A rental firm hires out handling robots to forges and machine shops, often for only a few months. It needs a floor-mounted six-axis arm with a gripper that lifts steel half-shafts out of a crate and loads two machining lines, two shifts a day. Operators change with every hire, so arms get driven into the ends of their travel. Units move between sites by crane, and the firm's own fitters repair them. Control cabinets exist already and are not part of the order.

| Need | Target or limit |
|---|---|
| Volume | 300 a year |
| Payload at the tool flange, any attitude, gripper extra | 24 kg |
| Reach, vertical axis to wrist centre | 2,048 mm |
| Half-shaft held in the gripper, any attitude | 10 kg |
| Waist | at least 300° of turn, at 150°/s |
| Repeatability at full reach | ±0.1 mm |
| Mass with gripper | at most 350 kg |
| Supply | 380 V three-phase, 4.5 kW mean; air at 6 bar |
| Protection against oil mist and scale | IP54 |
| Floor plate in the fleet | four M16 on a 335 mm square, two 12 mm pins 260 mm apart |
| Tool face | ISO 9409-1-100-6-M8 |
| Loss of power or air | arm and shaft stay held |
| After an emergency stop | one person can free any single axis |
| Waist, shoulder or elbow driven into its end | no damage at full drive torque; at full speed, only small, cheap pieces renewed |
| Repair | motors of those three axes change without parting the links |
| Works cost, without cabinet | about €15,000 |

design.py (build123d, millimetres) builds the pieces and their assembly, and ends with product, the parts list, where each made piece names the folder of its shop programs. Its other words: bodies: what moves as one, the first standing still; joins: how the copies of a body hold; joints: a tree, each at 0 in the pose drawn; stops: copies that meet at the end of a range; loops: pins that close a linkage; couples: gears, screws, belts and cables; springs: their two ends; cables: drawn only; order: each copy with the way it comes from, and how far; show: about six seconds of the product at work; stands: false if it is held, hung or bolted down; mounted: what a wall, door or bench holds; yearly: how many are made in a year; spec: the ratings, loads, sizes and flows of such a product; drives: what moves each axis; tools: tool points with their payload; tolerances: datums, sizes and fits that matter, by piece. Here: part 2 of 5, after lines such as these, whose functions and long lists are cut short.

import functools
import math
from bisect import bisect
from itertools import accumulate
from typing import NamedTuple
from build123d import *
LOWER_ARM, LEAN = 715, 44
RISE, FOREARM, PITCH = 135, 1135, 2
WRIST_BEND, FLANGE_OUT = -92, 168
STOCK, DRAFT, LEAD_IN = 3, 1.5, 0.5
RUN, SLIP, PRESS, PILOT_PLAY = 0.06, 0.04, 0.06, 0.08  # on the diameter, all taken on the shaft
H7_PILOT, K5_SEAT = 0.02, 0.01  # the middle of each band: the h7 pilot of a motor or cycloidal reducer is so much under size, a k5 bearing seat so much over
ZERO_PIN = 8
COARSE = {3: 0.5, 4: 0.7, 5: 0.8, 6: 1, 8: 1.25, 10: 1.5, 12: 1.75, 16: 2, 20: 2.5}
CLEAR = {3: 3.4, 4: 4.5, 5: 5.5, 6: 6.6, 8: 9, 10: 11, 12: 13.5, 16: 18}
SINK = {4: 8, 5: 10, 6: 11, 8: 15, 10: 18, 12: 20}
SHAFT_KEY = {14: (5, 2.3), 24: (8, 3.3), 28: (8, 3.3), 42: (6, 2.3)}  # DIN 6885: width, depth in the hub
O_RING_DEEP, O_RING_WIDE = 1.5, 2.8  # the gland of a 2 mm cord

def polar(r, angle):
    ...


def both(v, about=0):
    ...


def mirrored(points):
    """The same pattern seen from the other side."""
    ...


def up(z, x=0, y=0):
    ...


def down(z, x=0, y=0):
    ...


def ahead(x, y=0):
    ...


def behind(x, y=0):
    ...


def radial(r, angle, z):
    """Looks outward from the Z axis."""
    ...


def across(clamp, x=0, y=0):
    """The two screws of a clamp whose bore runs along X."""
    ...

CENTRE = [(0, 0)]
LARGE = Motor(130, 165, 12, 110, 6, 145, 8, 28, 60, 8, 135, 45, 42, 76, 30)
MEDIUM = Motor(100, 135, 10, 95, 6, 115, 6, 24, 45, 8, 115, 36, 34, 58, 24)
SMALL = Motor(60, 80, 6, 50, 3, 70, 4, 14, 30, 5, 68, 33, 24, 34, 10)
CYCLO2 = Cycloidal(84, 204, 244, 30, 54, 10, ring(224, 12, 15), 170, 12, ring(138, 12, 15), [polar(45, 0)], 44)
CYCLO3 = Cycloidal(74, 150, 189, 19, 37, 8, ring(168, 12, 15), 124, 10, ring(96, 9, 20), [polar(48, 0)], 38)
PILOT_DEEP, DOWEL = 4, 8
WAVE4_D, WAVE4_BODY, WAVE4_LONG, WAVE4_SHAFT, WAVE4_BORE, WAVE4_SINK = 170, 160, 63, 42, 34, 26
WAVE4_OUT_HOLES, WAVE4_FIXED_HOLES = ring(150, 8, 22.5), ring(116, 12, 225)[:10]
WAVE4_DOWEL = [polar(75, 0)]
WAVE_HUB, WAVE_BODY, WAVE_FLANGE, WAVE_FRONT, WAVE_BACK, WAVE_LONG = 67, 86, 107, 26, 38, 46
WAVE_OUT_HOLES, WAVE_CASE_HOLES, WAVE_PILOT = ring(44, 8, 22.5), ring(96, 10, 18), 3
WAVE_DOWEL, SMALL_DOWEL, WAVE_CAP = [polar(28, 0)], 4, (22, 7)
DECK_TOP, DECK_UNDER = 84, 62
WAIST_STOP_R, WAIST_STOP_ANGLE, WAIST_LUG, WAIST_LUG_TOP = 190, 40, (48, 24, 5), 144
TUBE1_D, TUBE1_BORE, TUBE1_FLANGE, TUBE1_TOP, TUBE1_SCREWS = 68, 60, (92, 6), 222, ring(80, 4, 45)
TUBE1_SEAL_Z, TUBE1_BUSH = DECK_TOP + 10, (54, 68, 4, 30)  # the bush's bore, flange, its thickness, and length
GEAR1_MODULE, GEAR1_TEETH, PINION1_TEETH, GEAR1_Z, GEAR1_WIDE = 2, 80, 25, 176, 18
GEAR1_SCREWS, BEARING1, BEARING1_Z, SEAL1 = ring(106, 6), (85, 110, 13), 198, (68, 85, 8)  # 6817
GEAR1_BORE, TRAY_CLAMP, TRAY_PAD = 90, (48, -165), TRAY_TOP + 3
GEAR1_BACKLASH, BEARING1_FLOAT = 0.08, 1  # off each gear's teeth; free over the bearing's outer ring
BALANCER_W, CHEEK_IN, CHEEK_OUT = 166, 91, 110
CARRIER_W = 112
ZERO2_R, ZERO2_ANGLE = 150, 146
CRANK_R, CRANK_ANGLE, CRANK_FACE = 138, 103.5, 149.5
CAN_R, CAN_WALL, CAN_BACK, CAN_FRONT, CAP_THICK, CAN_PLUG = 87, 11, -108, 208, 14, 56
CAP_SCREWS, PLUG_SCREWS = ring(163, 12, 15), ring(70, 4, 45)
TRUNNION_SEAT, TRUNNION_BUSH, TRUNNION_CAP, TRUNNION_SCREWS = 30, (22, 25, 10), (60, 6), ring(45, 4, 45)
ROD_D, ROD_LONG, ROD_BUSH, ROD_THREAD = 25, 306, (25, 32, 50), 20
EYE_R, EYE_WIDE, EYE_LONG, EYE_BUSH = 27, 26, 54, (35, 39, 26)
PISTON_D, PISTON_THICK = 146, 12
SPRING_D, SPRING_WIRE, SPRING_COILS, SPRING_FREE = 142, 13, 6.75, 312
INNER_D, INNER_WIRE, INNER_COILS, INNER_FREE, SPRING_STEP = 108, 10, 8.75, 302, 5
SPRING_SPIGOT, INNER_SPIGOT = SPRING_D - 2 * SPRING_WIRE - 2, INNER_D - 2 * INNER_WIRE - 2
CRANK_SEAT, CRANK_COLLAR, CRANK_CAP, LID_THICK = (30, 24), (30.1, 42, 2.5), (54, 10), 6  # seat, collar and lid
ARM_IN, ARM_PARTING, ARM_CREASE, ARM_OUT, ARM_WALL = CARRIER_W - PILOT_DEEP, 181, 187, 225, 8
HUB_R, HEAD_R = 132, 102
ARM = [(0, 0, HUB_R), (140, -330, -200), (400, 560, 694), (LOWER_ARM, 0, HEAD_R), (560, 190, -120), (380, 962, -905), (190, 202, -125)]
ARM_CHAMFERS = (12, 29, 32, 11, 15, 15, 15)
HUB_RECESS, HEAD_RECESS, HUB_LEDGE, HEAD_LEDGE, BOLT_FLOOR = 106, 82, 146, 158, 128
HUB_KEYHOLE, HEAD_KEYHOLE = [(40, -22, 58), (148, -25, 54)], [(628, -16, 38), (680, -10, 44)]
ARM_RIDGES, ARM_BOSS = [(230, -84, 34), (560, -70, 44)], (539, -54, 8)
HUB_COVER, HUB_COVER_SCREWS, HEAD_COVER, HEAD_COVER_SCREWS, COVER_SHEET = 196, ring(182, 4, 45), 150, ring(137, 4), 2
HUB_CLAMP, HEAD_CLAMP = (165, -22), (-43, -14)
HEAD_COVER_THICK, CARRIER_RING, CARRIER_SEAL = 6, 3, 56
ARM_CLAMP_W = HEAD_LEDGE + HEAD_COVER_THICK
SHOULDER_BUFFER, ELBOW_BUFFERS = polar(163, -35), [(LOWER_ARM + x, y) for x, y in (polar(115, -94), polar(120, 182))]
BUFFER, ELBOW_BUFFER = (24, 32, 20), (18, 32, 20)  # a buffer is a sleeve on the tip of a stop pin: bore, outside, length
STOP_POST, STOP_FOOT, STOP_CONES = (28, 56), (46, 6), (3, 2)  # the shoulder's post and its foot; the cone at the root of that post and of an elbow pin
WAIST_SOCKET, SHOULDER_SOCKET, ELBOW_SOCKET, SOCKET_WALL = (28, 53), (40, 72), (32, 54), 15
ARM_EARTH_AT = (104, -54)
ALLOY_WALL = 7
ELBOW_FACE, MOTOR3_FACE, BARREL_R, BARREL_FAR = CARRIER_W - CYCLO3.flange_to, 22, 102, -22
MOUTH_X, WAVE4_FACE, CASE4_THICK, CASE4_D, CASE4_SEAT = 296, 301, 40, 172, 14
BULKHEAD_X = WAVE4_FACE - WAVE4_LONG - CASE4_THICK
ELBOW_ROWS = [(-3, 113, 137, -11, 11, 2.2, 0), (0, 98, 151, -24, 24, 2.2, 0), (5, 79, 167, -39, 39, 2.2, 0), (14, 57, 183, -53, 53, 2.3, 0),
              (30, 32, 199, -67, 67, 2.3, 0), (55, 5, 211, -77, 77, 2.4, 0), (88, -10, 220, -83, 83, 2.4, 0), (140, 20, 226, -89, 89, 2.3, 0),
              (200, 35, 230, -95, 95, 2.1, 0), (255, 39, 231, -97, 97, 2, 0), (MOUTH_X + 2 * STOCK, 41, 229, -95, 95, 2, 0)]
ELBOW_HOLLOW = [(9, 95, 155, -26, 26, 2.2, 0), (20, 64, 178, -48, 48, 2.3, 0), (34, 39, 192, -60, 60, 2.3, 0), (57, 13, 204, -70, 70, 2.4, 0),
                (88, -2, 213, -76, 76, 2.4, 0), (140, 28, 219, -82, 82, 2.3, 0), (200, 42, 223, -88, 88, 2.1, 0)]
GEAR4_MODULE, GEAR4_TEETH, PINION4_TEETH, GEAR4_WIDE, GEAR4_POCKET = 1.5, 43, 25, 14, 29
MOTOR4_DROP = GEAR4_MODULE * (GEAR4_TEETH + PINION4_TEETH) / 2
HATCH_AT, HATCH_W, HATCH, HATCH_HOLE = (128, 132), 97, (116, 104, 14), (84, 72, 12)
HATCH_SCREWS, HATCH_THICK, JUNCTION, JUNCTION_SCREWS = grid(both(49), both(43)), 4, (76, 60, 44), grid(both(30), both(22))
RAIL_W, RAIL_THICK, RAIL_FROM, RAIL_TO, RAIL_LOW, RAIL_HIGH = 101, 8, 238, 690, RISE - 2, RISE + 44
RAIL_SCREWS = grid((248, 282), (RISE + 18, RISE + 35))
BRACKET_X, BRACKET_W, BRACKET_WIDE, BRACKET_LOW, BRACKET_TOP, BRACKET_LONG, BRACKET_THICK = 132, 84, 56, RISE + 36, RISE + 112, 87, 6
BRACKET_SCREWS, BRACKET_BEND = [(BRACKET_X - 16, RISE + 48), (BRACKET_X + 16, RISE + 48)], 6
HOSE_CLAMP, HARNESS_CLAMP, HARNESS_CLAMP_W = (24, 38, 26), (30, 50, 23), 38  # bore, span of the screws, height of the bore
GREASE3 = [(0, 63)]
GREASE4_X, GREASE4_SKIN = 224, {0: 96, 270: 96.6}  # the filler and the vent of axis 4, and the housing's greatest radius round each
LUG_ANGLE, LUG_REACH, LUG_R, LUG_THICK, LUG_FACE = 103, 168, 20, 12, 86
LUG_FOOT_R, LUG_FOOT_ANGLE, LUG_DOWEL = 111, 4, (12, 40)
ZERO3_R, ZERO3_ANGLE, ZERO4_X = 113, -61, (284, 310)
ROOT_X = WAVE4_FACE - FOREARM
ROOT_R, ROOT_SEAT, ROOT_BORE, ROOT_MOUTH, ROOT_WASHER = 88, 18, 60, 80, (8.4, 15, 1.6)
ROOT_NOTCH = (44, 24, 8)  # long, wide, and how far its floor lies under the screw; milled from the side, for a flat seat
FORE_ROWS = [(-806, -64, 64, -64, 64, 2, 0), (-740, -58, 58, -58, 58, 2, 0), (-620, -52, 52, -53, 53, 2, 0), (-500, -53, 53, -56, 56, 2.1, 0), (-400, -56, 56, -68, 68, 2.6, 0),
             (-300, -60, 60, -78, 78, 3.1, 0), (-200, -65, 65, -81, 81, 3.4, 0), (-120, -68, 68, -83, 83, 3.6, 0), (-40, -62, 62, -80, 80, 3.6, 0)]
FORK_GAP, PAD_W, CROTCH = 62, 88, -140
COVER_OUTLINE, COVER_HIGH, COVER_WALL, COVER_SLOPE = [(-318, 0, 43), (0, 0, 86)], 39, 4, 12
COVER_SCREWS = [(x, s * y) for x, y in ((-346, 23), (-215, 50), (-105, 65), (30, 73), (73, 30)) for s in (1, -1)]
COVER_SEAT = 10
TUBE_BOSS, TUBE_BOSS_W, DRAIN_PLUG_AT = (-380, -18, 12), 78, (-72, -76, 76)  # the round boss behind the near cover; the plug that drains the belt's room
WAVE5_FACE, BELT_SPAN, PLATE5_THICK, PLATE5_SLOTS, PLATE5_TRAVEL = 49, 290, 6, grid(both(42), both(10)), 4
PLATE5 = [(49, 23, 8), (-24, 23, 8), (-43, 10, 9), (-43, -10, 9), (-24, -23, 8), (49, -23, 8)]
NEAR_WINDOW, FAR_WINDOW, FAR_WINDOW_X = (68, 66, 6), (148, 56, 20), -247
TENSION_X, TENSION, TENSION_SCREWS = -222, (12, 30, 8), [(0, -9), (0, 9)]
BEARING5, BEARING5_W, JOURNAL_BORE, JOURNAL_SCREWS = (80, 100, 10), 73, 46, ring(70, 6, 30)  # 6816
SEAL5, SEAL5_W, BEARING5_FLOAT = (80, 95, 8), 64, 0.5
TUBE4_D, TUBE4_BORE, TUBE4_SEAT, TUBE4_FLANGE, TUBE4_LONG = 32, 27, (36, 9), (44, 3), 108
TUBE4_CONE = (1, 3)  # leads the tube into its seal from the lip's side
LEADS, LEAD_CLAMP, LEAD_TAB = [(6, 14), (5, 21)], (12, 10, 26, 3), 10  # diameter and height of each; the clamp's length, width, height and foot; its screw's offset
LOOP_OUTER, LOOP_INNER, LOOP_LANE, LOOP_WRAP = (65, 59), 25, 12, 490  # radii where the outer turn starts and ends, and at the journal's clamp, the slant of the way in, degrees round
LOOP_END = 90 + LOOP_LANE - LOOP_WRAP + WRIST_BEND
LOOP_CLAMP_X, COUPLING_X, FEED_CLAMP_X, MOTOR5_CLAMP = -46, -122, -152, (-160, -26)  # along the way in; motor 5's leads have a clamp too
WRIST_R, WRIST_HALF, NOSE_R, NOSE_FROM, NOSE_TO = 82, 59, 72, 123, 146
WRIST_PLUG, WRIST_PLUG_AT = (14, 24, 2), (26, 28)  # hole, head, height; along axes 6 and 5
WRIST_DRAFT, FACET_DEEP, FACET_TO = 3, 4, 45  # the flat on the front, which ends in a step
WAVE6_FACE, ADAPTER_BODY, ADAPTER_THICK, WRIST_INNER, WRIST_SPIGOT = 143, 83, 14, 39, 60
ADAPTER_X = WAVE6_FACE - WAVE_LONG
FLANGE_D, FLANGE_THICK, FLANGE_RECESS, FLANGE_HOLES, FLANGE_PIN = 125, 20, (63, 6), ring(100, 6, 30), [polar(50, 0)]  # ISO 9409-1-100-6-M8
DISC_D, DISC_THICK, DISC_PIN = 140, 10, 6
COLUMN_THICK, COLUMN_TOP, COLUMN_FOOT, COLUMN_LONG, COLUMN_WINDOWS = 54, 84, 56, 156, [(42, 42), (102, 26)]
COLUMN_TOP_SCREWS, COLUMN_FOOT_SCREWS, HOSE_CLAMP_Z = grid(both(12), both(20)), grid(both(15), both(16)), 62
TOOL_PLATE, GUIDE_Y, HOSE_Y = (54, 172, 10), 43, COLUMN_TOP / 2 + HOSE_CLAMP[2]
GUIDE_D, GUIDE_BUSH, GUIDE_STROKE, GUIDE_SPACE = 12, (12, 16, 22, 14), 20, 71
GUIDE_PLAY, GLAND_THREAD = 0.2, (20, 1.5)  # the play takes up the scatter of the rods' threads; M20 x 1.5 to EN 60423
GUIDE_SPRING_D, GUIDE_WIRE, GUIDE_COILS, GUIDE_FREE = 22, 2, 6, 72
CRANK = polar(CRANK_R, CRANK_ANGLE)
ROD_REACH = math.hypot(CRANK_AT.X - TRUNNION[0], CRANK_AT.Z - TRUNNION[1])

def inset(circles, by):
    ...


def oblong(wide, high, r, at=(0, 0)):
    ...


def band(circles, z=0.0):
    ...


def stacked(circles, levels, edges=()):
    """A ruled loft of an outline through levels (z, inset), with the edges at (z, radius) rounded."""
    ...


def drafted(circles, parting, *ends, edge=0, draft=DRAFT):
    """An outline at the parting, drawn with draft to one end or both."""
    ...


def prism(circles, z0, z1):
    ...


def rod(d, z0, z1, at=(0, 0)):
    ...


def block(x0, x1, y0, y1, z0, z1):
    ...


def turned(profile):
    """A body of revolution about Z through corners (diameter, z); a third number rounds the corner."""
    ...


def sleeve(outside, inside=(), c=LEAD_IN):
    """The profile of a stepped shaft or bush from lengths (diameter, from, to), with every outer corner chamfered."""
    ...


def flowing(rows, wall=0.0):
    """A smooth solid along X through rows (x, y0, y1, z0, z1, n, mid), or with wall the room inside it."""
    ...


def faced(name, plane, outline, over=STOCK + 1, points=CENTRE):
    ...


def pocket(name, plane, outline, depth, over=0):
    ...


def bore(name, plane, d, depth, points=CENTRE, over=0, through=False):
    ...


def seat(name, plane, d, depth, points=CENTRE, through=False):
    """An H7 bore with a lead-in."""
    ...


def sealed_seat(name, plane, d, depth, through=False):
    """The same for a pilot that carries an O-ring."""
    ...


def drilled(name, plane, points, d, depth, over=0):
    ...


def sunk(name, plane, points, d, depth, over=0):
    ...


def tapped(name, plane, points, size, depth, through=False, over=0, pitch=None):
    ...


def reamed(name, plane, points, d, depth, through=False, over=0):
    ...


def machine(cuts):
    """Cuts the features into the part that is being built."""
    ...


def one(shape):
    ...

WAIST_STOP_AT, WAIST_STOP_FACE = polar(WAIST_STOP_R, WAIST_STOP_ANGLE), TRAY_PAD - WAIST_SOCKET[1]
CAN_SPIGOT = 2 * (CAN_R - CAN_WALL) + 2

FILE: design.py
# ---------------------------------------------------------------- lower arm
ARM_BACK = ARM_IN + 3
HEAD_AT = (LOWER_ARM, 0)
STOP_BOSS_W = ARM_IN + ELBOW_SOCKET[1] + 5
POST_BOSS_R, PIN_BOSS_R = SHOULDER_SOCKET[0] / 2 + SOCKET_WALL, ELBOW_SOCKET[0] / 2 + SOCKET_WALL
HUB_POSTS = [*across(HARNESS_CLAMP, *HUB_CLAMP), ARM_EARTH_AT]


@functools.cache
def arm_skin():
    with BuildPart() as skin:
        add(stacked(ARM, [(ARM_BACK, 2.5), (ARM_PARTING, 0), (ARM_CREASE, 0.2), (ARM_OUT, ARM_CHAMFERS)], [(ARM_BACK, 12), (ARM_CREASE, 10), (ARM_OUT, 7)]))
        for u, v0, v1 in ARM_RIDGES:
            add(drafted([(u, v0, 6), (u, v1, 6)], ARM_OUT - 1, ARM_OUT + 3, draft=30))
        add(drafted([ARM_BOSS], ARM_OUT - 1, ARM_OUT + 3, draft=30))
        for at, r in (((0, 0), HUB_R - 20), (HEAD_AT, HEAD_R - 20), (SHOULDER_BUFFER, POST_BOSS_R - 2), (ELBOW_BUFFERS[1], PIN_BOSS_R + 6)):
            add(drafted([(*at, r + 2)], ARM_BACK + 14, ARM_IN - STOCK, draft=5))
        add(drafted([(LOWER_ARM - 3, -76, 40), (*ELBOW_BUFFERS[0], PIN_BOSS_R)], STOP_BOSS_W - 4, ARM_IN - STOCK, STOP_BOSS_W, edge=2))
        add(drafted([(*polar(112, CRANK_ANGLE), 40), (*CRANK, 28)], CRANK_FACE - 8, ARM_BACK + 1, CRANK_FACE + STOCK))
    return one(skin.part)


@functools.cache
def arm_room():
    """The recesses at both ends, the relief for rod and harness, and the hollow between them."""
    with BuildPart() as hollow:
        add(stacked(inset(ARM, ARM_WALL + 1), [(ARM_BACK + ARM_WALL, 2.5), (ARM_CREASE - 2, 0), (ARM_OUT - ARM_WALL, tuple(c - 3 for c in ARM_CHAMFERS))], [(ARM_BACK + ARM_WALL, 6)]))
        add(block(84, LOWER_ARM - 66, -200, 200, 0, 300), mode=Mode.INTERSECT)
        add([rod(2 * HUB_RECESS + 18, 0, 300), rod(2 * HEAD_RECESS + 16, 0, 300, HEAD_AT)], mode=Mode.SUBTRACT)
    with BuildPart() as room:
        add(one(hollow.part))
        for at, recess, ledge, cyclo, keyhole in (((0, 0), HUB_RECESS, HUB_LEDGE, CYCLO2, HUB_KEYHOLE), (HEAD_AT, HEAD_RECESS, HEAD_LEDGE, CYCLO3, HEAD_KEYHOLE)):
            sunken = 2 * math.hypot(*cyclo.carrier_holes[0]) + SINK[cyclo.carrier_screw] + 6
            add(Pos(*at) * turned([(0, BOLT_FLOOR + STOCK), (sunken, BOLT_FLOOR + STOCK), (sunken + 2, ledge + STOCK), (2 * recess - 5, ledge + STOCK), (2 * recess, ARM_OUT - 5), (2 * recess + 8, ARM_OUT + 1), (0, ARM_OUT + 1)]))
            add(stacked(keyhole, [(ledge + STOCK + 2, 3), (ARM_OUT - 4, 0), (ARM_OUT + 1, -3)]))
        relief = stacked([(*polar(r, angle), 10) for r, angle in ((90, 66), (150, 64), (186, 100), (150, 134), (90, 132))], [(CRANK_FACE - 3, 0), (ARM_OUT + 1, -24)], [(CRANK_FACE - 3, 6)])
        add(relief - drafted([(*CRANK, 27)], CRANK_FACE - 4, CRANK_FACE + STOCK, draft=8))
        add([drafted([(*at, 11)], ARM_BACK, ARM_CLAMP_W + STOCK, draft=3) for at in HUB_POSTS], mode=Mode.SUBTRACT)
        add([drafted([(*SHOULDER_BUFFER, POST_BOSS_R + 2)], ARM_BACK, ARM_IN + SHOULDER_SOCKET[1] + 6, edge=4), drafted([(*ELBOW_BUFFERS[1], PIN_BOSS_R + 3)], ARM_BACK, STOP_BOSS_W, edge=4)], mode=Mode.SUBTRACT)
    return one(room.part)


def arm_end(name, at, cyclo, ledge, cover, screws):
    inner, floor = down(ARM_IN, *at), down(CARRIER_W, *at)
    return [
        faced(f"{name} inner face", inner, 2 * (HUB_R if cyclo is CYCLO2 else HEAD_R) - 4),
        seat(f"{name} carrier pilot", inner, cyclo.carrier, PILOT_DEEP),
        bore(f"{name} O-ring seat", floor, CARRIER_SEAL + 4, O_RING_DEEP),
        drilled(f"{name} carrier screws", floor, mirrored(cyclo.carrier_holes), CLEAR[cyclo.carrier_screw], BOLT_FLOOR + STOCK - CARRIER_W),
        reamed(f"{name} dowel", floor, mirrored(cyclo.dowel), DOWEL, 11),
        tapped(f"{name} grease port", floor, CENTRE, 10, BOLT_FLOOR + STOCK - CARRIER_W, True),
        faced(f"{name} cover ledge", up(ledge, *at), cover + 2),
        faced(f"{name} screw floor", up(BOLT_FLOOR, *at), 2 * math.hypot(*cyclo.carrier_holes[0]) + SINK[cyclo.carrier_screw] + 3),
        tapped(f"{name} cover", up(ledge, *at), screws, 4, 10),
    ]


ARM_CUTS = [
    *arm_end("hub", (0, 0), CYCLO2, HUB_LEDGE, HUB_COVER, HUB_COVER_SCREWS),
    *arm_end("head", HEAD_AT, CYCLO3, HEAD_LEDGE, HEAD_COVER, HEAD_COVER_SCREWS),
    faced("stop bosses", down(ARM_IN), 96, points=mirrored([SHOULDER_BUFFER, *ELBOW_BUFFERS])),
    seat("elbow stop pins", down(ARM_IN), *ELBOW_SOCKET, mirrored(ELBOW_BUFFERS)),
    seat("stop post", down(ARM_IN), *SHOULDER_SOCKET, mirrored([SHOULDER_BUFFER])),
    reamed("zero hole 2", down(ARM_BACK), mirrored([polar(ZERO2_R, ZERO2_ANGLE - 90 - LEAN)]), ZERO_PIN, ARM_WALL, True),
    reamed("zero hole 3", down(ARM_IN, *HEAD_AT), mirrored([polar(ZERO3_R, ZERO3_ANGLE + PITCH - 90 - LEAN)]), ZERO_PIN, 12),
    faced("harness and earth posts", up(ARM_CLAMP_W), 24, points=HUB_POSTS),
    tapped("harness clamp and earth", up(ARM_CLAMP_W), HUB_POSTS, 5, 12),
    faced("crank face", up(CRANK_FACE, *CRANK), 62),
    seat("crank pin", up(CRANK_FACE, *CRANK), CRANK_SEAT[0], CRANK_SEAT[1] + 1),
    tapped("crank pin screw", up(CRANK_FACE - CRANK_SEAT[1] - 1, *CRANK), CENTRE, 8, CRANK_FACE - CRANK_SEAT[1] - 1 - ARM_BACK, True),
]


def make_lower_arm():
    with BuildPart() as arm:
        add(arm_skin())
        add(arm_room(), mode=Mode.SUBTRACT)
        machine(ARM_CUTS)
    return arm.part


# ---------------------------------------------------------------- elbow housing
MOTOR3_ROOM = oblong(MEDIUM.frame + 12, MEDIUM.frame + 12, 16)
BARREL_POCKET = (-8, -10, BARREL_R - 22)
LUG_PAD = [(*polar(LUG_FOOT_R - 4, LUG_ANGLE + LUG_FOOT_ANGLE + a), 21) for a in both(11)]
LUG_SCREWS, LUG_DOWELS = ([polar(LUG_FOOT_R, LUG_FOOT_ANGLE + a) for a in both(spread)] for spread in (4, 11.5))
LUG_PLANE = Plane((0, 0, LUG_FACE), (*polar(1, LUG_ANGLE), 0), (0, 0, 1))
GREASE4_HOLES = [Plane(ahead(0, RISE).location * radial(r, angle, GREASE4_X).location) for angle, r in GREASE4_SKIN.items()]


@functools.cache
def elbow_skin():
    with BuildPart() as skin:
        add(flowing(ELBOW_ROWS))
        for pad, blend in ((drafted(oblong(HATCH[0] + 14, HATCH[1] + 14, HATCH[2] + 7, HATCH_AT), -20, -HATCH_W - STOCK, draft=5), 4),
                           (drafted(oblong(58, 44, 8, (265, RISE + 26)), 50, RAIL_W + STOCK, draft=4), 4),
                           (drafted(oblong(BRACKET_WIDE + 6, 32, 8, (BRACKET_X, RISE + 48)), 40, BRACKET_W + STOCK, draft=4), 2.5)):
            add(pad)
            fillet(skin.edges(Select.NEW), blend)
        add(drafted([(0, 0, BARREL_R + 2)], 0, BARREL_FAR, ELBOW_FACE + STOCK, edge=2))
        add(drafted(LUG_PAD, 0, BARREL_FAR + 4, LUG_FACE + STOCK, edge=2))
        add(drafted([(*polar(r, ZERO3_ANGLE), 11) for r in (BARREL_R - 6, ZERO3_R)], 0, -6, ELBOW_FACE - 10, edge=2))
        add(drafted([(0, 0, CYCLO3.body / 2 - STOCK)], ELBOW_FACE + 20, CARRIER_W - CYCLO3.length - 2), mode=Mode.SUBTRACT)
        add(stacked(MOTOR3_ROOM, [(-110, -3.5), (MOTOR3_FACE - STOCK, 0)]), mode=Mode.SUBTRACT)
        add(stacked([BARREL_POCKET], [(BARREL_FAR - 1, -1.5), (MOTOR3_FACE - STOCK, 0)]), mode=Mode.SUBTRACT)
    return one(skin.part)


@functools.cache
def elbow_room():
    with BuildPart() as room:
        add(flowing(ELBOW_HOLLOW))
        add(block(BULKHEAD_X - 20, 400, -50, 300, -150, 150), mode=Mode.SUBTRACT)
        add(prism(inset(MOTOR3_ROOM, -ALLOY_WALL - 1), -150, MOTOR3_FACE + 9), mode=Mode.SUBTRACT)
        add(prism(inset([BARREL_POCKET], -ALLOY_WALL - 2), -150, MOTOR3_FACE + 7), mode=Mode.SUBTRACT)
        add(rod(CYCLO3.body + 2 * ALLOY_WALL + 8, MOTOR3_FACE + 8, 150), mode=Mode.SUBTRACT)
        add(rod(CYCLO3.flange + 30, ELBOW_FACE - 22, 150), mode=Mode.SUBTRACT)
        add(prism(oblong(BRACKET_WIDE, 22, 8, (BRACKET_X, RISE + 48)), BRACKET_W - 19, 150), mode=Mode.SUBTRACT)
        mouth = ahead(0, RISE).location
        add(mouth * rod(CASE4_D - 2 * STOCK, BULKHEAD_X + STOCK, MOUTH_X + 2 * STOCK + 1))
        add(mouth * rod(92, BULKHEAD_X - 24, BULKHEAD_X + STOCK + 1))
        add(mouth * prism(oblong(SMALL.frame + 7, SMALL.frame + 7, 9, (-MOTOR4_DROP, 0)), BULKHEAD_X - 60, BULKHEAD_X + STOCK + 1))
        add(prism(oblong(*HATCH_HOLE, HATCH_AT), -HATCH_W - STOCK - 1, -50))
    return one(room.part)


ELBOW_CUTS = [
    faced("reducer 3 face", up(ELBOW_FACE), CYCLO3.flange + 3, 16),
    faced("stop lug pad", up(LUG_FACE), inset(LUG_PAD, -2)),
    sealed_seat("reducer 3 pilot", up(ELBOW_FACE), CYCLO3.body, CYCLO3.length - CYCLO3.flange_to + 1),
    tapped("reducer 3", up(ELBOW_FACE), CYCLO3.case_holes, 8, 15),
    tapped("stop lug", LUG_PLANE, LUG_SCREWS, 8, 15),
    reamed("stop lug dowels", LUG_PLANE, LUG_DOWELS, LUG_DOWEL[0], LUG_DOWEL[1] - LUG_THICK + 1),
    reamed("zero hole 3", up(ELBOW_FACE - 10), [polar(ZERO3_R, ZERO3_ANGLE)], ZERO_PIN, 24, True),
    sunk("zero hole 3, relief", down(-6), mirrored([polar(ZERO3_R, ZERO3_ANGLE)]), 11, ELBOW_FACE - 28),
    reamed("zero hole 4", down(-95, ZERO4_X[0], RISE), CENTRE, ZERO_PIN, 9, True, 2),
    *[drilled("grease plug access", plane, CENTRE, WRIST_PLUG[0], 12) for plane in GREASE4_HOLES],
    faced("rail pad", up(RAIL_W), oblong(66, 52, 12, (265, RISE + 26))),
    tapped("rail", up(RAIL_W), RAIL_SCREWS, 6, 12),
    faced("bracket pad", up(BRACKET_W), oblong(BRACKET_WIDE + 12, 40, 12, (BRACKET_X, RISE + 48))),
    tapped("bracket", up(BRACKET_W), BRACKET_SCREWS, 6, 12),
    faced("motor 3 face", down(MOTOR3_FACE), inset(MOTOR3_ROOM, 2)),
    sealed_seat("motor 3 pilot", down(MOTOR3_FACE), MEDIUM.pilot, 14, through=True),
    tapped("motor 3", down(MOTOR3_FACE), MEDIUM.holes, 6, 14, True),
    faced("grease port seat", down(MOTOR3_FACE), 22, points=GREASE3),
    tapped("grease port", down(MOTOR3_FACE), GREASE3, 10, 14, True),
    faced("hatch face", down(-HATCH_W, *HATCH_AT), oblong(HATCH[0] + 8, HATCH[1] + 8, HATCH[2])),
    tapped("hatch", down(-HATCH_W, *HATCH_AT), HATCH_SCREWS, 4, 10),
    faced("mouth", ahead(MOUTH_X, RISE), 216, 2 * STOCK + 1),
    bore("reducer 4 clearance", ahead(MOUTH_X, RISE), CASE4_D + 2, MOUTH_X - BULKHEAD_X - CASE4_SEAT),
    seat("drive cartridge", ahead(BULKHEAD_X + CASE4_SEAT, RISE), CASE4_D, CASE4_SEAT),
    tapped("reducer 4", ahead(BULKHEAD_X, RISE), WAVE4_FIXED_HOLES, 6, 20, True),
]


def make_elbow_housing():
    with BuildPart() as elbow:
        add(elbow_skin())
        add(elbow_room(), mode=Mode.SUBTRACT)
        machine(ELBOW_CUTS)
    return elbow.part


# ---------------------------------------------------------------- forearm
ROOT_FACE = ROOT_X - WAVE_PILOT
CROTCH_RIB, CHEEK_POCKET = [(CROTCH - 7, 0, 24)], oblong(62, 96, 14, (-96, 0))
WAY_IN = Rot(0, 0, LOOP_LANE) * Pos(0, LOOP_OUTER[0])
CHEEK_CLAMPS = [WAY_IN * Pos(LOOP_CLAMP_X, 0) * Rot(0, 0, 180), WAY_IN * Pos(FEED_CLAMP_X, 0), Pos(*MOTOR5_CLAMP) * Rot(0, 0, 180)]
COUPLING_SEAT = WAY_IN * Pos(COUPLING_X, 0)


@functools.cache
def forearm_skin():
    with BuildPart() as skin:
        add(flowing(FORE_ROWS))
        add(drafted(inset(COVER_OUTLINE, -2.5), 0, *both(PAD_W + STOCK)))
        fillet(skin.edges(Select.NEW), 16)
        add(drafted([TUBE_BOSS], TUBE_BOSS_W - 16, TUBE_BOSS_W, edge=3, draft=5))
        add(ahead(ROOT_X).location * turned([(0, -WAVE_PILOT - STOCK - 2), (2 * ROOT_R, -WAVE_PILOT - 2), (2 * ROOT_R, 24, 10), (140, 42, 30), (122, 62), (100, 62), (0, 62)]))
        for way in (1, -1):  # lightening pockets
            add(drafted(CHEEK_POCKET, way * (PAD_W + STOCK + 1), way * (FORK_GAP + ALLOY_WALL + 1), draft=3), mode=Mode.SUBTRACT)
    return one(skin.part)


FORK_SLOT = Plane.XZ.location * prism(oblong(300, 2 * FORK_GAP, 16, (CROTCH + 150, 0)), -100, 100)


@functools.cache
def forearm_room():
    with BuildPart() as room:
        add(flowing(FORE_ROWS, ALLOY_WALL))
        add(block(CROTCH - ALLOY_WALL - 1, 0, -100, 100, -100, 100), mode=Mode.SUBTRACT)
        add(prism(CROTCH_RIB, -100, 100), mode=Mode.SUBTRACT)
        add(ahead(ROOT_X).location * turned([(0, -12), (ROOT_MOUTH, -12), (ROOT_MOUTH, 2), (ROOT_BORE, 12), (ROOT_BORE, 16), (104, 22), (106, 34), (0, 34)]))
        add(prism(oblong(*NEAR_WINDOW, (-BELT_SPAN, 0)), 30, PAD_W + STOCK + 1))
        add(prism(oblong(*FAR_WINDOW, (FAR_WINDOW_X, 0)), -PAD_W - STOCK - 1, -30))
    return one(room.part)


@functools.cache
def forearm_fork():
    """The gap between the cheeks and their bores, as cored."""
    with BuildPart() as fork:
        add(FORK_SLOT)
        add(rod(WAVE_BODY - 2 * STOCK, *both(PAD_W + STOCK + 1)))
    return fork.part


def root_notch(y, w):
    """The recess for a root screw; it opens to the nearest of the four sides, and its end wall is the seat."""
    long, wide, under = ROOT_NOTCH
    out = Vector(0, math.copysign(1, y), 0) if abs(y) > abs(w) else Vector(0, 0, math.copysign(1, w))
    rise = ROOT_R - max(abs(y), abs(w))
    outline = [(4.5, wide / 2 - 4.5, 4.5), (4.5, 4.5 - wide / 2, 4.5), (long - 10, 0, 10)]
    return pocket("root screw seat", Plane(Vector(ROOT_X + ROOT_SEAT, y, w) + out * rise, (1, 0, 0), out), outline, rise + under)


DRAIN_SEAT = Plane(DRAIN_PLUG_AT, (1, 0, 0), (0, -1, 0))
FOREARM_CUTS = [
    faced("near cover face", up(PAD_W), inset(COVER_OUTLINE, -12)),
    bore("reducer 5 flange", up(PAD_W), WAVE_FLANGE + 3, PAD_W - WAVE5_FACE - WAVE_FRONT),
    seat("reducer 5 pilot", up(WAVE5_FACE + WAVE_FRONT), WAVE_BODY, WAVE5_FACE + WAVE_FRONT - FORK_GAP, through=True),
    tapped("reducer 5", up(WAVE5_FACE + WAVE_FRONT), WAVE_CASE_HOLES, 5, WAVE5_FACE + WAVE_FRONT - FORK_GAP, True),
    tapped("near cover", up(PAD_W), COVER_SCREWS, 4, 11),
    tapped("motor 5 plate", up(PAD_W, -BELT_SPAN), PLATE5_SLOTS, 5, 12),
    tapped("tension block", up(PAD_W, TENSION_X), TENSION_SCREWS, 4, 10),
    faced("far cover face", down(-PAD_W), inset(COVER_OUTLINE, -12)),
    seat("support bearing", down(-PAD_W), BEARING5[1], PAD_W - BEARING5_W + BEARING5_FLOAT),
    seat("lip seal", down(BEARING5_FLOAT - BEARING5_W), SEAL5[1], BEARING5_W - BEARING5_FLOAT - SEAL5_W),
    bore("journal clearance", down(-SEAL5_W), SEAL5[0] + 8, SEAL5_W - FORK_GAP, through=True),
    tapped("far cover", down(-PAD_W), COVER_SCREWS, 4, 11),
    tapped("lead clamps and coupling", down(-PAD_W), [tuple((seat_at * Pos(0, LEAD_TAB)).position)[:2] for seat_at in (*CHEEK_CLAMPS, COUPLING_SEAT)], 4, 11),
    faced("root face", behind(ROOT_FACE), 2 * ROOT_R + 22, 2 * STOCK),
    seat("reducer 4 pilot", behind(ROOT_FACE), WAVE4_D, WAVE_PILOT),
    drilled("root screws", behind(ROOT_X), WAVE4_OUT_HOLES, CLEAR[8], ROOT_SEAT),
    seat("root dowel", behind(ROOT_X), DOWEL, 11, WAVE4_DOWEL),
    *[root_notch(*p) for p in WAVE4_OUT_HOLES],
    sunk("drain plug seat", DRAIN_SEAT.offset(2), CENTRE, 18, 2, 2),
    tapped("drain plug", DRAIN_SEAT, CENTRE, 10, 13),
    drilled("drain", DRAIN_SEAT, CENTRE, 6, 34),
    reamed("zero hole 4", down(-ROOT_R, ZERO4_X[1] - FOREARM), CENTRE, ZERO_PIN, 10),
    reamed("zero hole 5", Plane((0, -COVER_OUTLINE[1][2], -(FORK_GAP + PAD_W) / 2), (1, 0, 0), (0, -1, 0)), CENTRE, ZERO_PIN, 12, over=2),
]


def make_forearm():
    with BuildPart() as forearm:
        add(forearm_skin())
        add(forearm_room(), mode=Mode.SUBTRACT)
        add(forearm_fork(), mode=Mode.SUBTRACT)
        machine(FOREARM_CUTS)
    return forearm.part


@functools.cache
def cover_skin():
    return stacked(COVER_OUTLINE, [(-STOCK, -0.3), (9, 0), (COVER_HIGH, COVER_SLOPE)], [(COVER_HIGH, 10)])


@functools.cache
def cover_room():
    with BuildPart() as room:
        add(stacked(inset(COVER_OUTLINE, COVER_WALL + 1), [(-STOCK - 1, -0.3), (8, 0), (COVER_HIGH - COVER_WALL, COVER_SLOPE - 3)], [(COVER_HIGH - COVER_WALL, 6)]))
        add([stacked([(x, y, 7)], [(-STOCK - 2, 0.6), (COVER_HIGH, -0.8)]) for x, y in COVER_SCREWS], mode=Mode.SUBTRACT)
    return one(room.part)


def notch(x, y):
    """The recess for a screw's head, open toward the cover's edge."""
    (x0, _, r0), (x1, _, r1) = COVER_OUTLINE
    out = Vector(x - min(max(x + abs(y) * (r1 - r0) / (x1 - x0), x0), x1), y).normalized() * 8
    return [(x, y, SINK[4] / 2 + 0.5), (x + out.X, y + out.Y, SINK[4] / 2 + 0.5)]


COVER_CUTS = [
    faced("rim", down(0), inset(COVER_OUTLINE, -12)),
    drilled("screws", down(0), COVER_SCREWS, CLEAR[4], COVER_SEAT + 1),
    *[pocket("screw seat", up(COVER_HIGH), notch(*p), COVER_HIGH - COVER_SEAT) for p in COVER_SCREWS],
]


def make_side_cover():
    with BuildPart() as cover:
        add(cover_skin())
        add(cover_room(), mode=Mode.SUBTRACT)
        machine(COVER_CUTS)
    return cover.part

# ---------------------------------------------------------------- wrist body
@functools.cache
def wrist_skin():
    with BuildPart() as skin:
        add(drafted([(0, 0, WRIST_R), (NOSE_TO, -52, 26), (NOSE_TO, 52, 26)], 0, *both(WRIST_HALF + 1), edge=16, draft=WRIST_DRAFT))
        facet = oblong(2 * FACET_TO, 40, 5, (0, WRIST_R - FACET_DEEP + 20))
        add(stacked(facet, [(z, -abs(z) * math.tan(math.radians(WRIST_DRAFT))) for z in (-WRIST_R, 0, WRIST_R)]), mode=Mode.SUBTRACT)
        add(ahead(0).location * turned([(0, -100), (220, -100), (220, 0, 100), (2 * NOSE_R - 10, 88, 90), (2 * NOSE_R - 10, NOSE_FROM + 10), (0, NOSE_FROM + 10)]), mode=Mode.INTERSECT)
        add(ahead(0).location * turned([(0, NOSE_FROM - 2), (2 * NOSE_R, NOSE_FROM + 1, 6), (2 * NOSE_R, NOSE_TO + 2), (0, NOSE_TO + STOCK + 2)]))
        add(drafted([(0, 0, 46)], -WRIST_HALF + 2, -WRIST_HALF - STOCK, draft=20))
        add(drafted([(0, 0, 49)], WRIST_HALF + 2, WAVE5_FACE + WAVE_PILOT + STOCK, draft=20), mode=Mode.SUBTRACT)
    return one(skin.part)


@functools.cache
def wrist_room():
    with BuildPart() as room:
        add(turned([(0, -WRIST_HALF - STOCK - 1), (WRIST_SPIGOT - 2 * STOCK, -WRIST_HALF - STOCK - 1), (WRIST_SPIGOT - 2 * STOCK, -45), (92, -45), (100, -51), (2 * WRIST_R - 23, -51, 14), (2 * WRIST_R - 17, 0),
                    (2 * WRIST_R - 23, 51, 14), (108, 51), (96, 45), (76, 45), (66, WRIST_INNER - STOCK), (0, WRIST_INNER - STOCK)]))
        add(block(*both(FACET_TO), WRIST_R - FACET_DEEP - ALLOY_WALL - 2, WRIST_R, *both(WRIST_HALF)), mode=Mode.SUBTRACT)
        add(ahead(0).location * turned([(0, 40), (ADAPTER_BODY + 3, 40), (ADAPTER_BODY + 3, ADAPTER_X + STOCK), (WAVE_FLANGE - 5, ADAPTER_X + STOCK), (WAVE_FLANGE - 5, NOSE_FROM + 8), (2 * NOSE_R - 15, NOSE_FROM + 10, 3),
                                        (2 * NOSE_R - 14, NOSE_TO + 8), (0, NOSE_TO + 8)]))
    return one(room.part)


WRIST_FRONT = Plane((WRIST_PLUG_AT[0], WRIST_R - FACET_DEEP - WRIST_PLUG_AT[1] * math.tan(math.radians(WRIST_DRAFT)), WRIST_PLUG_AT[1]), (1, 0, 0), (0, *polar(1, WRIST_DRAFT)))
WRIST_CUTS = [
    faced("reducer 5 face", up(WAVE5_FACE + WAVE_PILOT), WAVE_BODY + 4, 12),
    seat("reducer 5 pilot", up(WAVE5_FACE + WAVE_PILOT), WAVE_HUB, WAVE_PILOT),
    drilled("reducer 5 screws", up(WAVE5_FACE), WAVE_OUT_HOLES, CLEAR[8], WAVE5_FACE - WRIST_INNER + STOCK),
    reamed("reducer 5 dowel", up(WAVE5_FACE), WAVE_DOWEL, SMALL_DOWEL, 6),
    faced("journal face", down(-WRIST_HALF), 96),
    seat("journal pilot", down(-WRIST_HALF), WRIST_SPIGOT, 14, through=True),
    tapped("journal", down(-WRIST_HALF), JOURNAL_SCREWS, 4, 14, True),
    faced("screw seat", down(WRIST_INNER), WRIST_SPIGOT - 1),
    faced("nose", ahead(NOSE_TO), 2 * NOSE_R + 22, 2 * STOCK),
    faced("nose floor", ahead(NOSE_FROM + 7), WAVE_FLANGE + 9),
    seat("adapter", ahead(NOSE_FROM + 7), WAVE_FLANGE + 1, NOSE_FROM + 7 - ADAPTER_X),
    tapped("reducer 6", ahead(ADAPTER_X), WAVE_CASE_HOLES, 5, 12),
    drilled("sight hole", WRIST_FRONT, CENTRE, WRIST_PLUG[0], 16, 0.5),
]


def make_wrist_body():
    with BuildPart() as wrist:
        add(wrist_skin())
        add(wrist_room(), mode=Mode.SUBTRACT)
        machine(WRIST_CUTS)
    return wrist.part


# ---------------------------------------------------------------- gears
def spur(module, teeth, backlash):
    """The outline of an involute gear, 20 degrees, with a tooth on +X."""
    pitch = module * teeth / 2
    base, tip, root = pitch * math.cos(math.radians(20)), pitch + module, pitch - 1.25 * module
    unroll = lambda r: math.tan(a := math.acos(min(base / r, 1))) - a
    half = lambda r: (math.pi * module / 2 - backlash) / (2 * pitch) + unroll(pitch) - unroll(r)
    start = max(base, root + 0.35 * module)
    flank = [(start + (tip - start) * k / 4, half(start + (tip - start) * k / 4)) for k in range(5)]
    foot = half(start) + 0.22 * module / root
    edges = []
    for k in range(teeth):
        at = lambda r, a: Vector(*polar(r, math.degrees(a) + 360 * k / teeth))
        rising, falling = [at(r, -a) for r, a in flank], [at(r, a) for r, a in flank[::-1]]
        edges += [Edge.make_line(at(root, -foot), rising[0]), Edge.make_spline(rising), Edge.make_line(rising[-1], falling[0]), Edge.make_spline(falling),
                  Edge.make_line(falling[-1], at(root, foot)), Edge.make_line(at(root, foot), at(root, math.tau / teeth - foot))]
    return Face(Wire(edges))


def keyway(d, z0, z1):
    wide, deep = SHAFT_KEY[d]
    return block(0, d / 2 + deep, -wide / 2, wide / 2, z0, z1)


def key(d, z0, z1):
    wide, deep = SHAFT_KEY[d]
    return block(0, d / 2 + deep - 0.3, -wide / 2 + 0.02, wide / 2 - 0.02, z0, z1)


class Gear(NamedTuple):
    module: float
    teeth: int
    wide: float
    bore: float
    long: float
    hub: float = 0
    backlash: float = 0.12

    @property
    def blank(self):
        rim = [(self.module * (self.teeth + 2), self.long - self.wide, self.long)]
        return sleeve([(self.hub, 0, self.long - self.wide), *rim] if self.hub else rim, [(self.bore, 0, self.long)])


SHOULDER_HIGH = 2  # a motor shaft's shoulder stands so far beyond its pilot
CENTRE_GEAR = Gear(GEAR1_MODULE, GEAR1_TEETH, GEAR1_WIDE, GEAR1_BORE, GEAR1_WIDE, backlash=GEAR1_BACKLASH)
PINION1 = Gear(GEAR1_MODULE, PINION1_TEETH, GEAR1_WIDE + 4, LARGE.shaft, LARGE.shaft_long - LARGE.pilot_high - SHOULDER_HIGH + 0.5, 43, GEAR1_BACKLASH)
GEAR4 = Gear(GEAR4_MODULE, GEAR4_TEETH, GEAR4_WIDE, WAVE4_SHAFT, GEAR4_WIDE)
PINION4 = Gear(GEAR4_MODULE, PINION4_TEETH, GEAR4_WIDE + 1, SMALL.shaft, SMALL.shaft_long - SMALL.pilot_high - SHOULDER_HIGH + 0.5, 28)
CENTRE_GEAR_CUTS = [sunk("screw seats", up(GEAR1_WIDE), GEAR1_SCREWS, SINK[6], 7), drilled("screws", up(GEAR1_WIDE - 7), GEAR1_SCREWS, CLEAR[6], GEAR1_WIDE - 7)]


def gear(g, cuts=()):
    with BuildPart() as wheel:
        add(turned(g.blank))
        add(Solid.extrude(spur(g.module, g.teeth, g.backlash), (0, 0, g.long)), mode=Mode.INTERSECT)
        if g.bore in SHAFT_KEY:
            add(keyway(g.bore, 0, g.long), mode=Mode.SUBTRACT)
        machine(cuts)
    return wheel.part


def make_centre_gear():
    return gear(CENTRE_GEAR, CENTRE_GEAR_CUTS)


def make_waist_pinion():
    return gear(PINION1)


def make_forearm_gear():
    return gear(GEAR4)


def make_forearm_pinion():
    return gear(PINION4)


# ---------------------------------------------------------------- turned pieces
def revolved(profile, cuts=()):
    with BuildPart() as piece:
        add(turned(profile))
        machine(cuts)
    return piece.part


def stud(size, z0, z1):
    """A threaded end that runs into a relief at its shoulder z0."""
    relief = math.copysign(1.8 * COARSE[size], z1 - z0)
    lengths = [(size - 1.5 * COARSE[size], z0, z0 + relief), (size, z0 + relief, z1)]
    return lengths if z1 > z0 else [(d, b, a) for d, a, b in lengths[::-1]]


TUBE1_LONG = TUBE1_TOP - DECK_UNDER
TUBE1 = sleeve([(TUBE1_FLANGE[0], -TUBE1_FLANGE[1], 0), (TUBE1_D - SLIP, 0, TUBE1_LONG)], [(TUBE1_BORE, -TUBE1_FLANGE[1], TUBE1_LONG)], 1)
TUBE1_GROOVE = (TUBE1_D - 2 * O_RING_DEEP, *both(O_RING_WIDE / 2, TUBE1_SEAL_Z - DECK_UNDER))
TUBE1_CUTS = [drilled("screws", down(-TUBE1_FLANGE[1]), TUBE1_SCREWS, CLEAR[4], TUBE1_FLANGE[1])]


def make_waist_cable_tube():
    with BuildPart() as tube:
        add(turned(TUBE1))
        add(rod(TUBE1_D + 2, *TUBE1_GROOVE[1:]) - rod(*TUBE1_GROOVE), mode=Mode.SUBTRACT)
        machine(TUBE1_CUTS)
    return tube.part


TUBE4 = sleeve([(TUBE4_D - SLIP, -TUBE4_LONG, -TUBE4_SEAT[1]), (TUBE4_SEAT[0] + PRESS, -TUBE4_SEAT[1], 0), (TUBE4_FLANGE[0], 0, TUBE4_FLANGE[1])], [(TUBE4_BORE, -TUBE4_LONG, TUBE4_FLANGE[1])], 0.8)
TUBE4[:2] = [(TUBE4_D - SLIP - 2 * TUBE4_CONE[0], -TUBE4_LONG), (TUBE4_D - SLIP, TUBE4_CONE[1] - TUBE4_LONG)]


def make_forearm_cable_tube():
    return revolved(TUBE4)


SEAL4 = (TUBE4_D, 42, 7)
SEAL4_Z = CASE4_THICK - GEAR4_POCKET - SEAL4[2]  # pressed in from the gears' side, with its lip toward the grease and its back on a shoulder
CASE4 = sleeve([(CASE4_D - 2 * RUN, 0, CASE4_THICK + WAVE_PILOT)],
               [(TUBE4_D + 4, 0, SEAL4_Z), (SEAL4[1], SEAL4_Z, CASE4_THICK - GEAR4_POCKET), (72, CASE4_THICK - GEAR4_POCKET, CASE4_THICK), (WAVE4_BODY, CASE4_THICK, CASE4_THICK + WAVE_PILOT)])
GREASE4 = [radial(CASE4_D / 2, angle, GREASE4_X - BULKHEAD_X) for angle in GREASE4_SKIN]
CASE4_CUTS = [
    seat("motor 4 pilot", down(0, -MOTOR4_DROP), SMALL.pilot, CASE4_THICK, through=True),
    tapped("motor 4", down(0, -MOTOR4_DROP), SMALL.holes, 4, 8),
    drilled("reducer 4 screws", down(0), WAVE4_FIXED_HOLES, CLEAR[6], CASE4_THICK),
    *[cut for plane in GREASE4 for cut in (tapped("grease ports", plane, CENTRE, 10, 12), drilled("grease ways", plane, CENTRE, 6, CASE4_D / 2 - 35))],
]


def make_forearm_gear_case():
    return revolved(CASE4, CASE4_CUTS)


JOURNAL_LONG = BEARING5_W + BEARING5[2] - WRIST_HALF
# The seats of axis 5 lie 0.06 out of line at most (0.02 in the wrist body, 0.04 in the line-bored fork); the play of its three pilots, 0.06 at least,
# takes that up before their screws are tightened.
# The k5 seat is 0.002 to 0.030 tight, and takes up to 0.024 of the bearing's C3 clearance of 0.025 to 0.051.
JOURNAL_D, K5_BAND = BEARING5[0] + K5_SEAT, [-0.008, 0.005]
JOURNAL_CUTS = [drilled("screws", up(JOURNAL_LONG + 3), JOURNAL_SCREWS, CLEAR[4], JOURNAL_LONG + 3),
                tapped("lead clamp", up(JOURNAL_LONG + 3), [polar(LOOP_INNER + LEAD_TAB, LOOP_END)], 4, 11)]


def journal_profile(stock=0):
    return sleeve([(WRIST_SPIGOT - SLIP, -5, 0), (JOURNAL_D + stock, 0, JOURNAL_LONG), (BEARING5[0] + 6, JOURNAL_LONG, JOURNAL_LONG + 3)], [(JOURNAL_BORE, -5, JOURNAL_LONG + 3)])


def make_wrist_journal():
    return revolved(journal_profile(), JOURNAL_CUTS)


ADAPTER_FLANGE = WAVE_LONG - WAVE_BACK
ADAPTER = sleeve([(ADAPTER_BODY, -ADAPTER_THICK, 0), (WAVE_FLANGE + 1 - RUN, 0, ADAPTER_FLANGE)], [(SMALL.pilot, -ADAPTER_THICK, -0.5), (WAVE_HUB, -0.5, ADAPTER_FLANGE)])
ADAPTER_CUTS = [tapped("motor 6", down(-ADAPTER_THICK), SMALL.holes, 4, 8), drilled("reducer 6 screws", up(ADAPTER_FLANGE), WAVE_CASE_HOLES, CLEAR[5], ADAPTER_FLANGE)]


def make_motor_adapter():
    return revolved(ADAPTER, ADAPTER_CUTS)


FLANGE_SEAT = WAVE6_FACE - FLANGE_OUT
FLANGE = sleeve([(WAVE_HUB + 13, FLANGE_SEAT - WAVE_PILOT, -FLANGE_THICK), (FLANGE_D, -FLANGE_THICK, 0)],
                [(WAVE_HUB, FLANGE_SEAT - WAVE_PILOT, FLANGE_SEAT), (22, FLANGE_SEAT, -FLANGE_RECESS[1]), (FLANGE_RECESS[0], -FLANGE_RECESS[1], 0)], 0.8)
FLANGE_CUTS = [
    sunk("screw seats", up(-FLANGE_RECESS[1]), WAVE_OUT_HOLES, SINK[8], 9),
    drilled("reducer 6 screws", up(-FLANGE_RECESS[1] - 9), WAVE_OUT_HOLES, CLEAR[8], -FLANGE_SEAT - FLANGE_RECESS[1] - 9),
    tapped("tool", up(0), FLANGE_HOLES, 8, FLANGE_THICK, True),
    reamed("tool dowel", up(0), FLANGE_PIN, DOWEL, 10),
    reamed("reducer 6 dowel", up(-FLANGE_RECESS[1]), WAVE_DOWEL, SMALL_DOWEL, -FLANGE_SEAT - FLANGE_RECESS[1], True),
]


def make_tool_flange():
    return revolved(FLANGE, FLANGE_CUTS)


CAP_SPIGOT = 4
CAP = sleeve([(48, CAP_THICK - ROD_BUSH[2], -CAP_SPIGOT - 2 * SPRING_STEP), (INNER_SPIGOT, -CAP_SPIGOT - 2 * SPRING_STEP, -CAP_SPIGOT - SPRING_STEP), (SPRING_SPIGOT, -CAP_SPIGOT - SPRING_STEP, -CAP_SPIGOT),
              (CAN_SPIGOT - RUN, -CAP_SPIGOT, 0), (2 * CAN_R + 3, 0, CAP_THICK)], [(ROD_BUSH[1], CAP_THICK - ROD_BUSH[2], CAP_THICK)], 1)
CAP_CUTS = [sunk("screw seats", up(CAP_THICK), CAP_SCREWS, SINK[6], 4), drilled("screws", up(CAP_THICK - 4), CAP_SCREWS, CLEAR[6], CAP_THICK - 4)]


def make_balancer_cap():
    return revolved(CAP, CAP_CUTS)


PISTON = sleeve([(PISTON_D, -PISTON_THICK, 0), (SPRING_SPIGOT, 0, SPRING_STEP), (INNER_SPIGOT, SPRING_STEP, 2 * SPRING_STEP)], [(ROD_THREAD + 0.2, -PISTON_THICK, 0), (70, 0, 2 * SPRING_STEP)], 1)


def make_balancer_piston():
    return revolved(PISTON)


ROD_STUDS = (34, 24)
ROD_FLATS = (22, ROD_LONG - 15, ROD_LONG - 2)  # across, from, to


def rod_profile(d=ROD_D - RUN):
    return sleeve([*stud(ROD_THREAD, 0, -ROD_STUDS[0]), (d, 0, ROD_LONG), *stud(ROD_THREAD, ROD_LONG, ROD_LONG + ROD_STUDS[1])])


def make_balancer_rod():
    with BuildPart() as piece:
        add(turned(rod_profile()))
        add([block(-20, 20, y, y + 5, *ROD_FLATS[1:]) for y in (ROD_FLATS[0] / 2, -ROD_FLATS[0] / 2 - 5)], mode=Mode.SUBTRACT)
    return piece.part


TRUNNION_LONG = CHEEK_OUT - CAN_R - 1 - 0.3
TRUNNION_PIN = sleeve([(TRUNNION_BUSH[0] - RUN, -TRUNNION_LONG - 10.5, -TRUNNION_LONG), (TRUNNION_SEAT - SLIP, -TRUNNION_LONG, 0), (TRUNNION_CAP[0], 0, TRUNNION_CAP[1])], c=0.8)
TRUNNION_CUTS = [drilled("screws", up(TRUNNION_CAP[1]), TRUNNION_SCREWS, CLEAR[5], TRUNNION_CAP[1])]


def make_trunnion_pin():
    return revolved(TRUNNION_PIN, TRUNNION_CUTS)


# The crank pin is pressed in and stands on a hardened collar: 5.1 kN press the casting with 58 MPa, and the screw with 25.
CRANK_LONG, CRANK_PRESS = 2 * (BALANCER_W - CRANK_FACE) - CRANK_COLLAR[2], 0.05
CRANK_SINK = CRANK_LONG + CRANK_CAP[1] - 8


def crank_profile(stock=0):
    return sleeve([(CRANK_SEAT[0] + CRANK_PRESS + stock, -CRANK_SEAT[1], CRANK_COLLAR[2]), (EYE_BUSH[0] - RUN + stock, CRANK_COLLAR[2], CRANK_LONG), (CRANK_CAP[0], CRANK_LONG, CRANK_LONG + CRANK_CAP[1])],
                  [(CLEAR[8], -CRANK_SEAT[1], CRANK_SINK), (SINK[8], CRANK_SINK, CRANK_LONG + CRANK_CAP[1])])


def make_crank_pin():
    return revolved(crank_profile())


def tommy_hole(d, across_d, z):
    """For the bar that screws a round piece home."""
    return drilled("tommy hole", Plane((across_d / 2, 0, z), (0, 1, 0), (1, 0, 0)), CENTRE, d, across_d)


# The stop pins are of 42CrMo4, bought quenched and tempered (650 MPa), and stand deep in bored sockets. A drive's peak torque bends them with
# 100, 500 and 480 MPa. In a crash at speed they yield and are renewed: the waist's at 140 kN, so that 1.7 kJ take some 12 mm.
WAIST_PIN_OUT = WAIST_STOP_FACE - WAIST_LUG_TOP - 2
WAIST_PIN = sleeve([(WAIST_SOCKET[0] - SLIP, 0.5 - WAIST_SOCKET[1], 0), (BUFFER[1], 0, WAIST_PIN_OUT), (BUFFER[0], WAIST_PIN_OUT, WAIST_PIN_OUT + BUFFER[2])])
WAIST_PIN_CUTS = [tapped("retaining screw", down(0.5 - WAIST_SOCKET[1]), CENTRE, 8, 18)]


def coned(profile, d, z, cone):
    """Fills the inner corner at the root (d, z) of a stem, where it would otherwise crack."""
    k = profile.index((d, z))
    return [*profile[:k], (d + 2 * cone, z), (d, z + cone), *profile[k + 1:]]


STOP = coned(sleeve([(SHOULDER_SOCKET[0] - SLIP, 1 - SHOULDER_SOCKET[1], 0), (STOP_FOOT[0], 0, STOP_FOOT[1]), (STOP_POST[0], STOP_FOOT[1], STOP_POST[1]), (BUFFER[0], STOP_POST[1], STOP_POST[1] + BUFFER[2])]),
             STOP_POST[0], STOP_FOOT[1], STOP_CONES[0])
ELBOW_PIN = coned(sleeve([(ELBOW_SOCKET[0] - SLIP, -ELBOW_SOCKET[1], -STOP_CONES[1]), (ELBOW_BUFFER[0], -STOP_CONES[1], ELBOW_BUFFER[2])]), ELBOW_BUFFER[0], -STOP_CONES[1], STOP_CONES[1])


def make_waist_stop_pin():
    return revolved(WAIST_PIN, WAIST_PIN_CUTS)


def make_shoulder_stop_post():
    return revolved(STOP)


def make_elbow_stop_pin():
    return revolved(ELBOW_PIN)


DISC = sleeve([(FLANGE_RECESS[0] - SLIP, 1 - FLANGE_RECESS[1], 0), (DISC_D, 0, DISC_THICK)], c=0.8)
DISC_CUTS = [
    drilled("flange screws", down(0), FLANGE_HOLES, CLEAR[8], DISC_THICK),
    reamed("dowel", down(0), FLANGE_PIN, DISC_PIN, DISC_THICK, True),
    sunk("column screw seats", down(1 - FLANGE_RECESS[1]), COLUMN_TOP_SCREWS, SINK[6], 7),
    drilled("column screws", down(2), COLUMN_TOP_SCREWS, CLEAR[6], DISC_THICK - 2),
]


def make_spacer_disc():
    return revolved(DISC, DISC_CUTS)


GUIDE_LONG, GUIDE_STOP, GUIDE_STUDS = GUIDE_SPACE + TOOL_PLATE[2], GUIDE_SPACE - GUIDE_BUSH[3] - GUIDE_STROKE, (11, 14)
GUIDE_ROD = sleeve([*stud(8, 0, -GUIDE_STUDS[0]), (GUIDE_D + 3, 0, GUIDE_STOP), (GUIDE_D - GUIDE_PLAY, GUIDE_STOP, GUIDE_LONG), *stud(8, GUIDE_LONG, GUIDE_LONG + GUIDE_STUDS[1])])
GUIDE_CUTS = [tommy_hole(4, GUIDE_D + 3, GUIDE_STOP / 2)]


def make_guide_rod():
    return revolved(GUIDE_ROD, GUIDE_CUTS)


def coil(outside, wire, long):
    with BuildPart() as spring:
        with BuildSketch():
            Circle(outside / 2)
            Circle(outside / 2 - wire, mode=Mode.SUBTRACT)
        extrude(amount=long)
    return spring.part


PISTON_X = ROD_REACH - EYE_LONG - ROD_LONG
SPRING_FITTED, GUIDE_FITTED = CAN_FRONT - CAP_SPIGOT - PISTON_X, GUIDE_SPACE - GUIDE_BUSH[3]
INNER_FITTED = SPRING_FITTED - 2 * SPRING_STEP


def make_balancer_spring():
    return coil(SPRING_D, SPRING_WIRE, SPRING_FITTED)


def make_inner_balancer_spring():
    return coil(INNER_D, INNER_WIRE, INNER_FITTED)


def make_guide_spring():
    return coil(GUIDE_SPRING_D, GUIDE_WIRE, GUIDE_FITTED)


# ---------------------------------------------------------------- milled and cut pieces
def plate(outline, thick, cuts=()):
    with BuildPart() as piece:
        with BuildSketch():
            add(Face(band(outline)))
        extrude(amount=thick)
        machine(cuts)
    return piece.part


def window(outline, thick):
    return pocket("window", up(thick), outline, thick)


EYE = [(0, 0, EYE_R), (3 - EYE_LONG, 13, 3), (3 - EYE_LONG, -13, 3)]
EYE_END = Plane((-EYE_LONG, 0, EYE_WIDE / 2), (0, 1, 0), (-1, 0, 0))
EYE_CUTS = [seat("bush", up(EYE_WIDE), EYE_BUSH[1], EYE_WIDE, through=True), tapped("rod", EYE_END, CENTRE, ROD_THREAD, ROD_STUDS[1] + 4)]


def make_rod_eye():
    return plate(EYE, EYE_WIDE, EYE_CUTS)


PLATE5_CUTS = [
    seat("motor 5 pilot", up(PLATE5_THICK), SMALL.pilot, PLATE5_THICK, through=True),
    tapped("motor 5", up(PLATE5_THICK), SMALL.holes, 4, PLATE5_THICK, True),
    *[pocket("slot", up(PLATE5_THICK), [(x + dx, y, CLEAR[5] / 2) for dx in both(PLATE5_TRAVEL / 2)], PLATE5_THICK) for x, y in PLATE5_SLOTS],
]


def make_motor_slide():
    return plate(PLATE5, PLATE5_THICK, PLATE5_CUTS)


TENSION_OUTLINE = oblong(*TENSION[:2], 1)
TENSION_FRONT = Plane((TENSION[0] / 2, 0, TENSION[2] / 2), (0, 1, 0), (1, 0, 0))
TENSION_CUTS = [drilled("screws", up(TENSION[2]), TENSION_SCREWS, CLEAR[4], TENSION[2]), tapped("tension screw", TENSION_FRONT, CENTRE, 4, TENSION[0], True)]


def make_tension_block():
    return plate(TENSION_OUTLINE, TENSION[2], TENSION_CUTS)


# the column lies on its back: X across the tool, Y down from the disc, Z through its thickness
COLUMN = [(2 - COLUMN_TOP / 2, 2, 2), (COLUMN_TOP / 2 - 2, 2, 2), (COLUMN_TOP / 2 - 20, 60, 20), (COLUMN_FOOT / 2 - 2, COLUMN_LONG - 2, 2), (2 - COLUMN_FOOT / 2, COLUMN_LONG - 2, 2), (20 - COLUMN_TOP / 2, 60, 20)]
COLUMN_HEAD = Plane((0, 0, COLUMN_THICK / 2), (0, 0, 1), (0, -1, 0))
COLUMN_SOLE = Plane((0, COLUMN_LONG, COLUMN_THICK / 2), (0, 0, 1), (0, 1, 0))
COLUMN_SIDE = Plane((COLUMN_TOP / 2, HOSE_CLAMP_Z - DISC_THICK, COLUMN_THICK / 2), (0, 1, 0), (1, 0, 0))
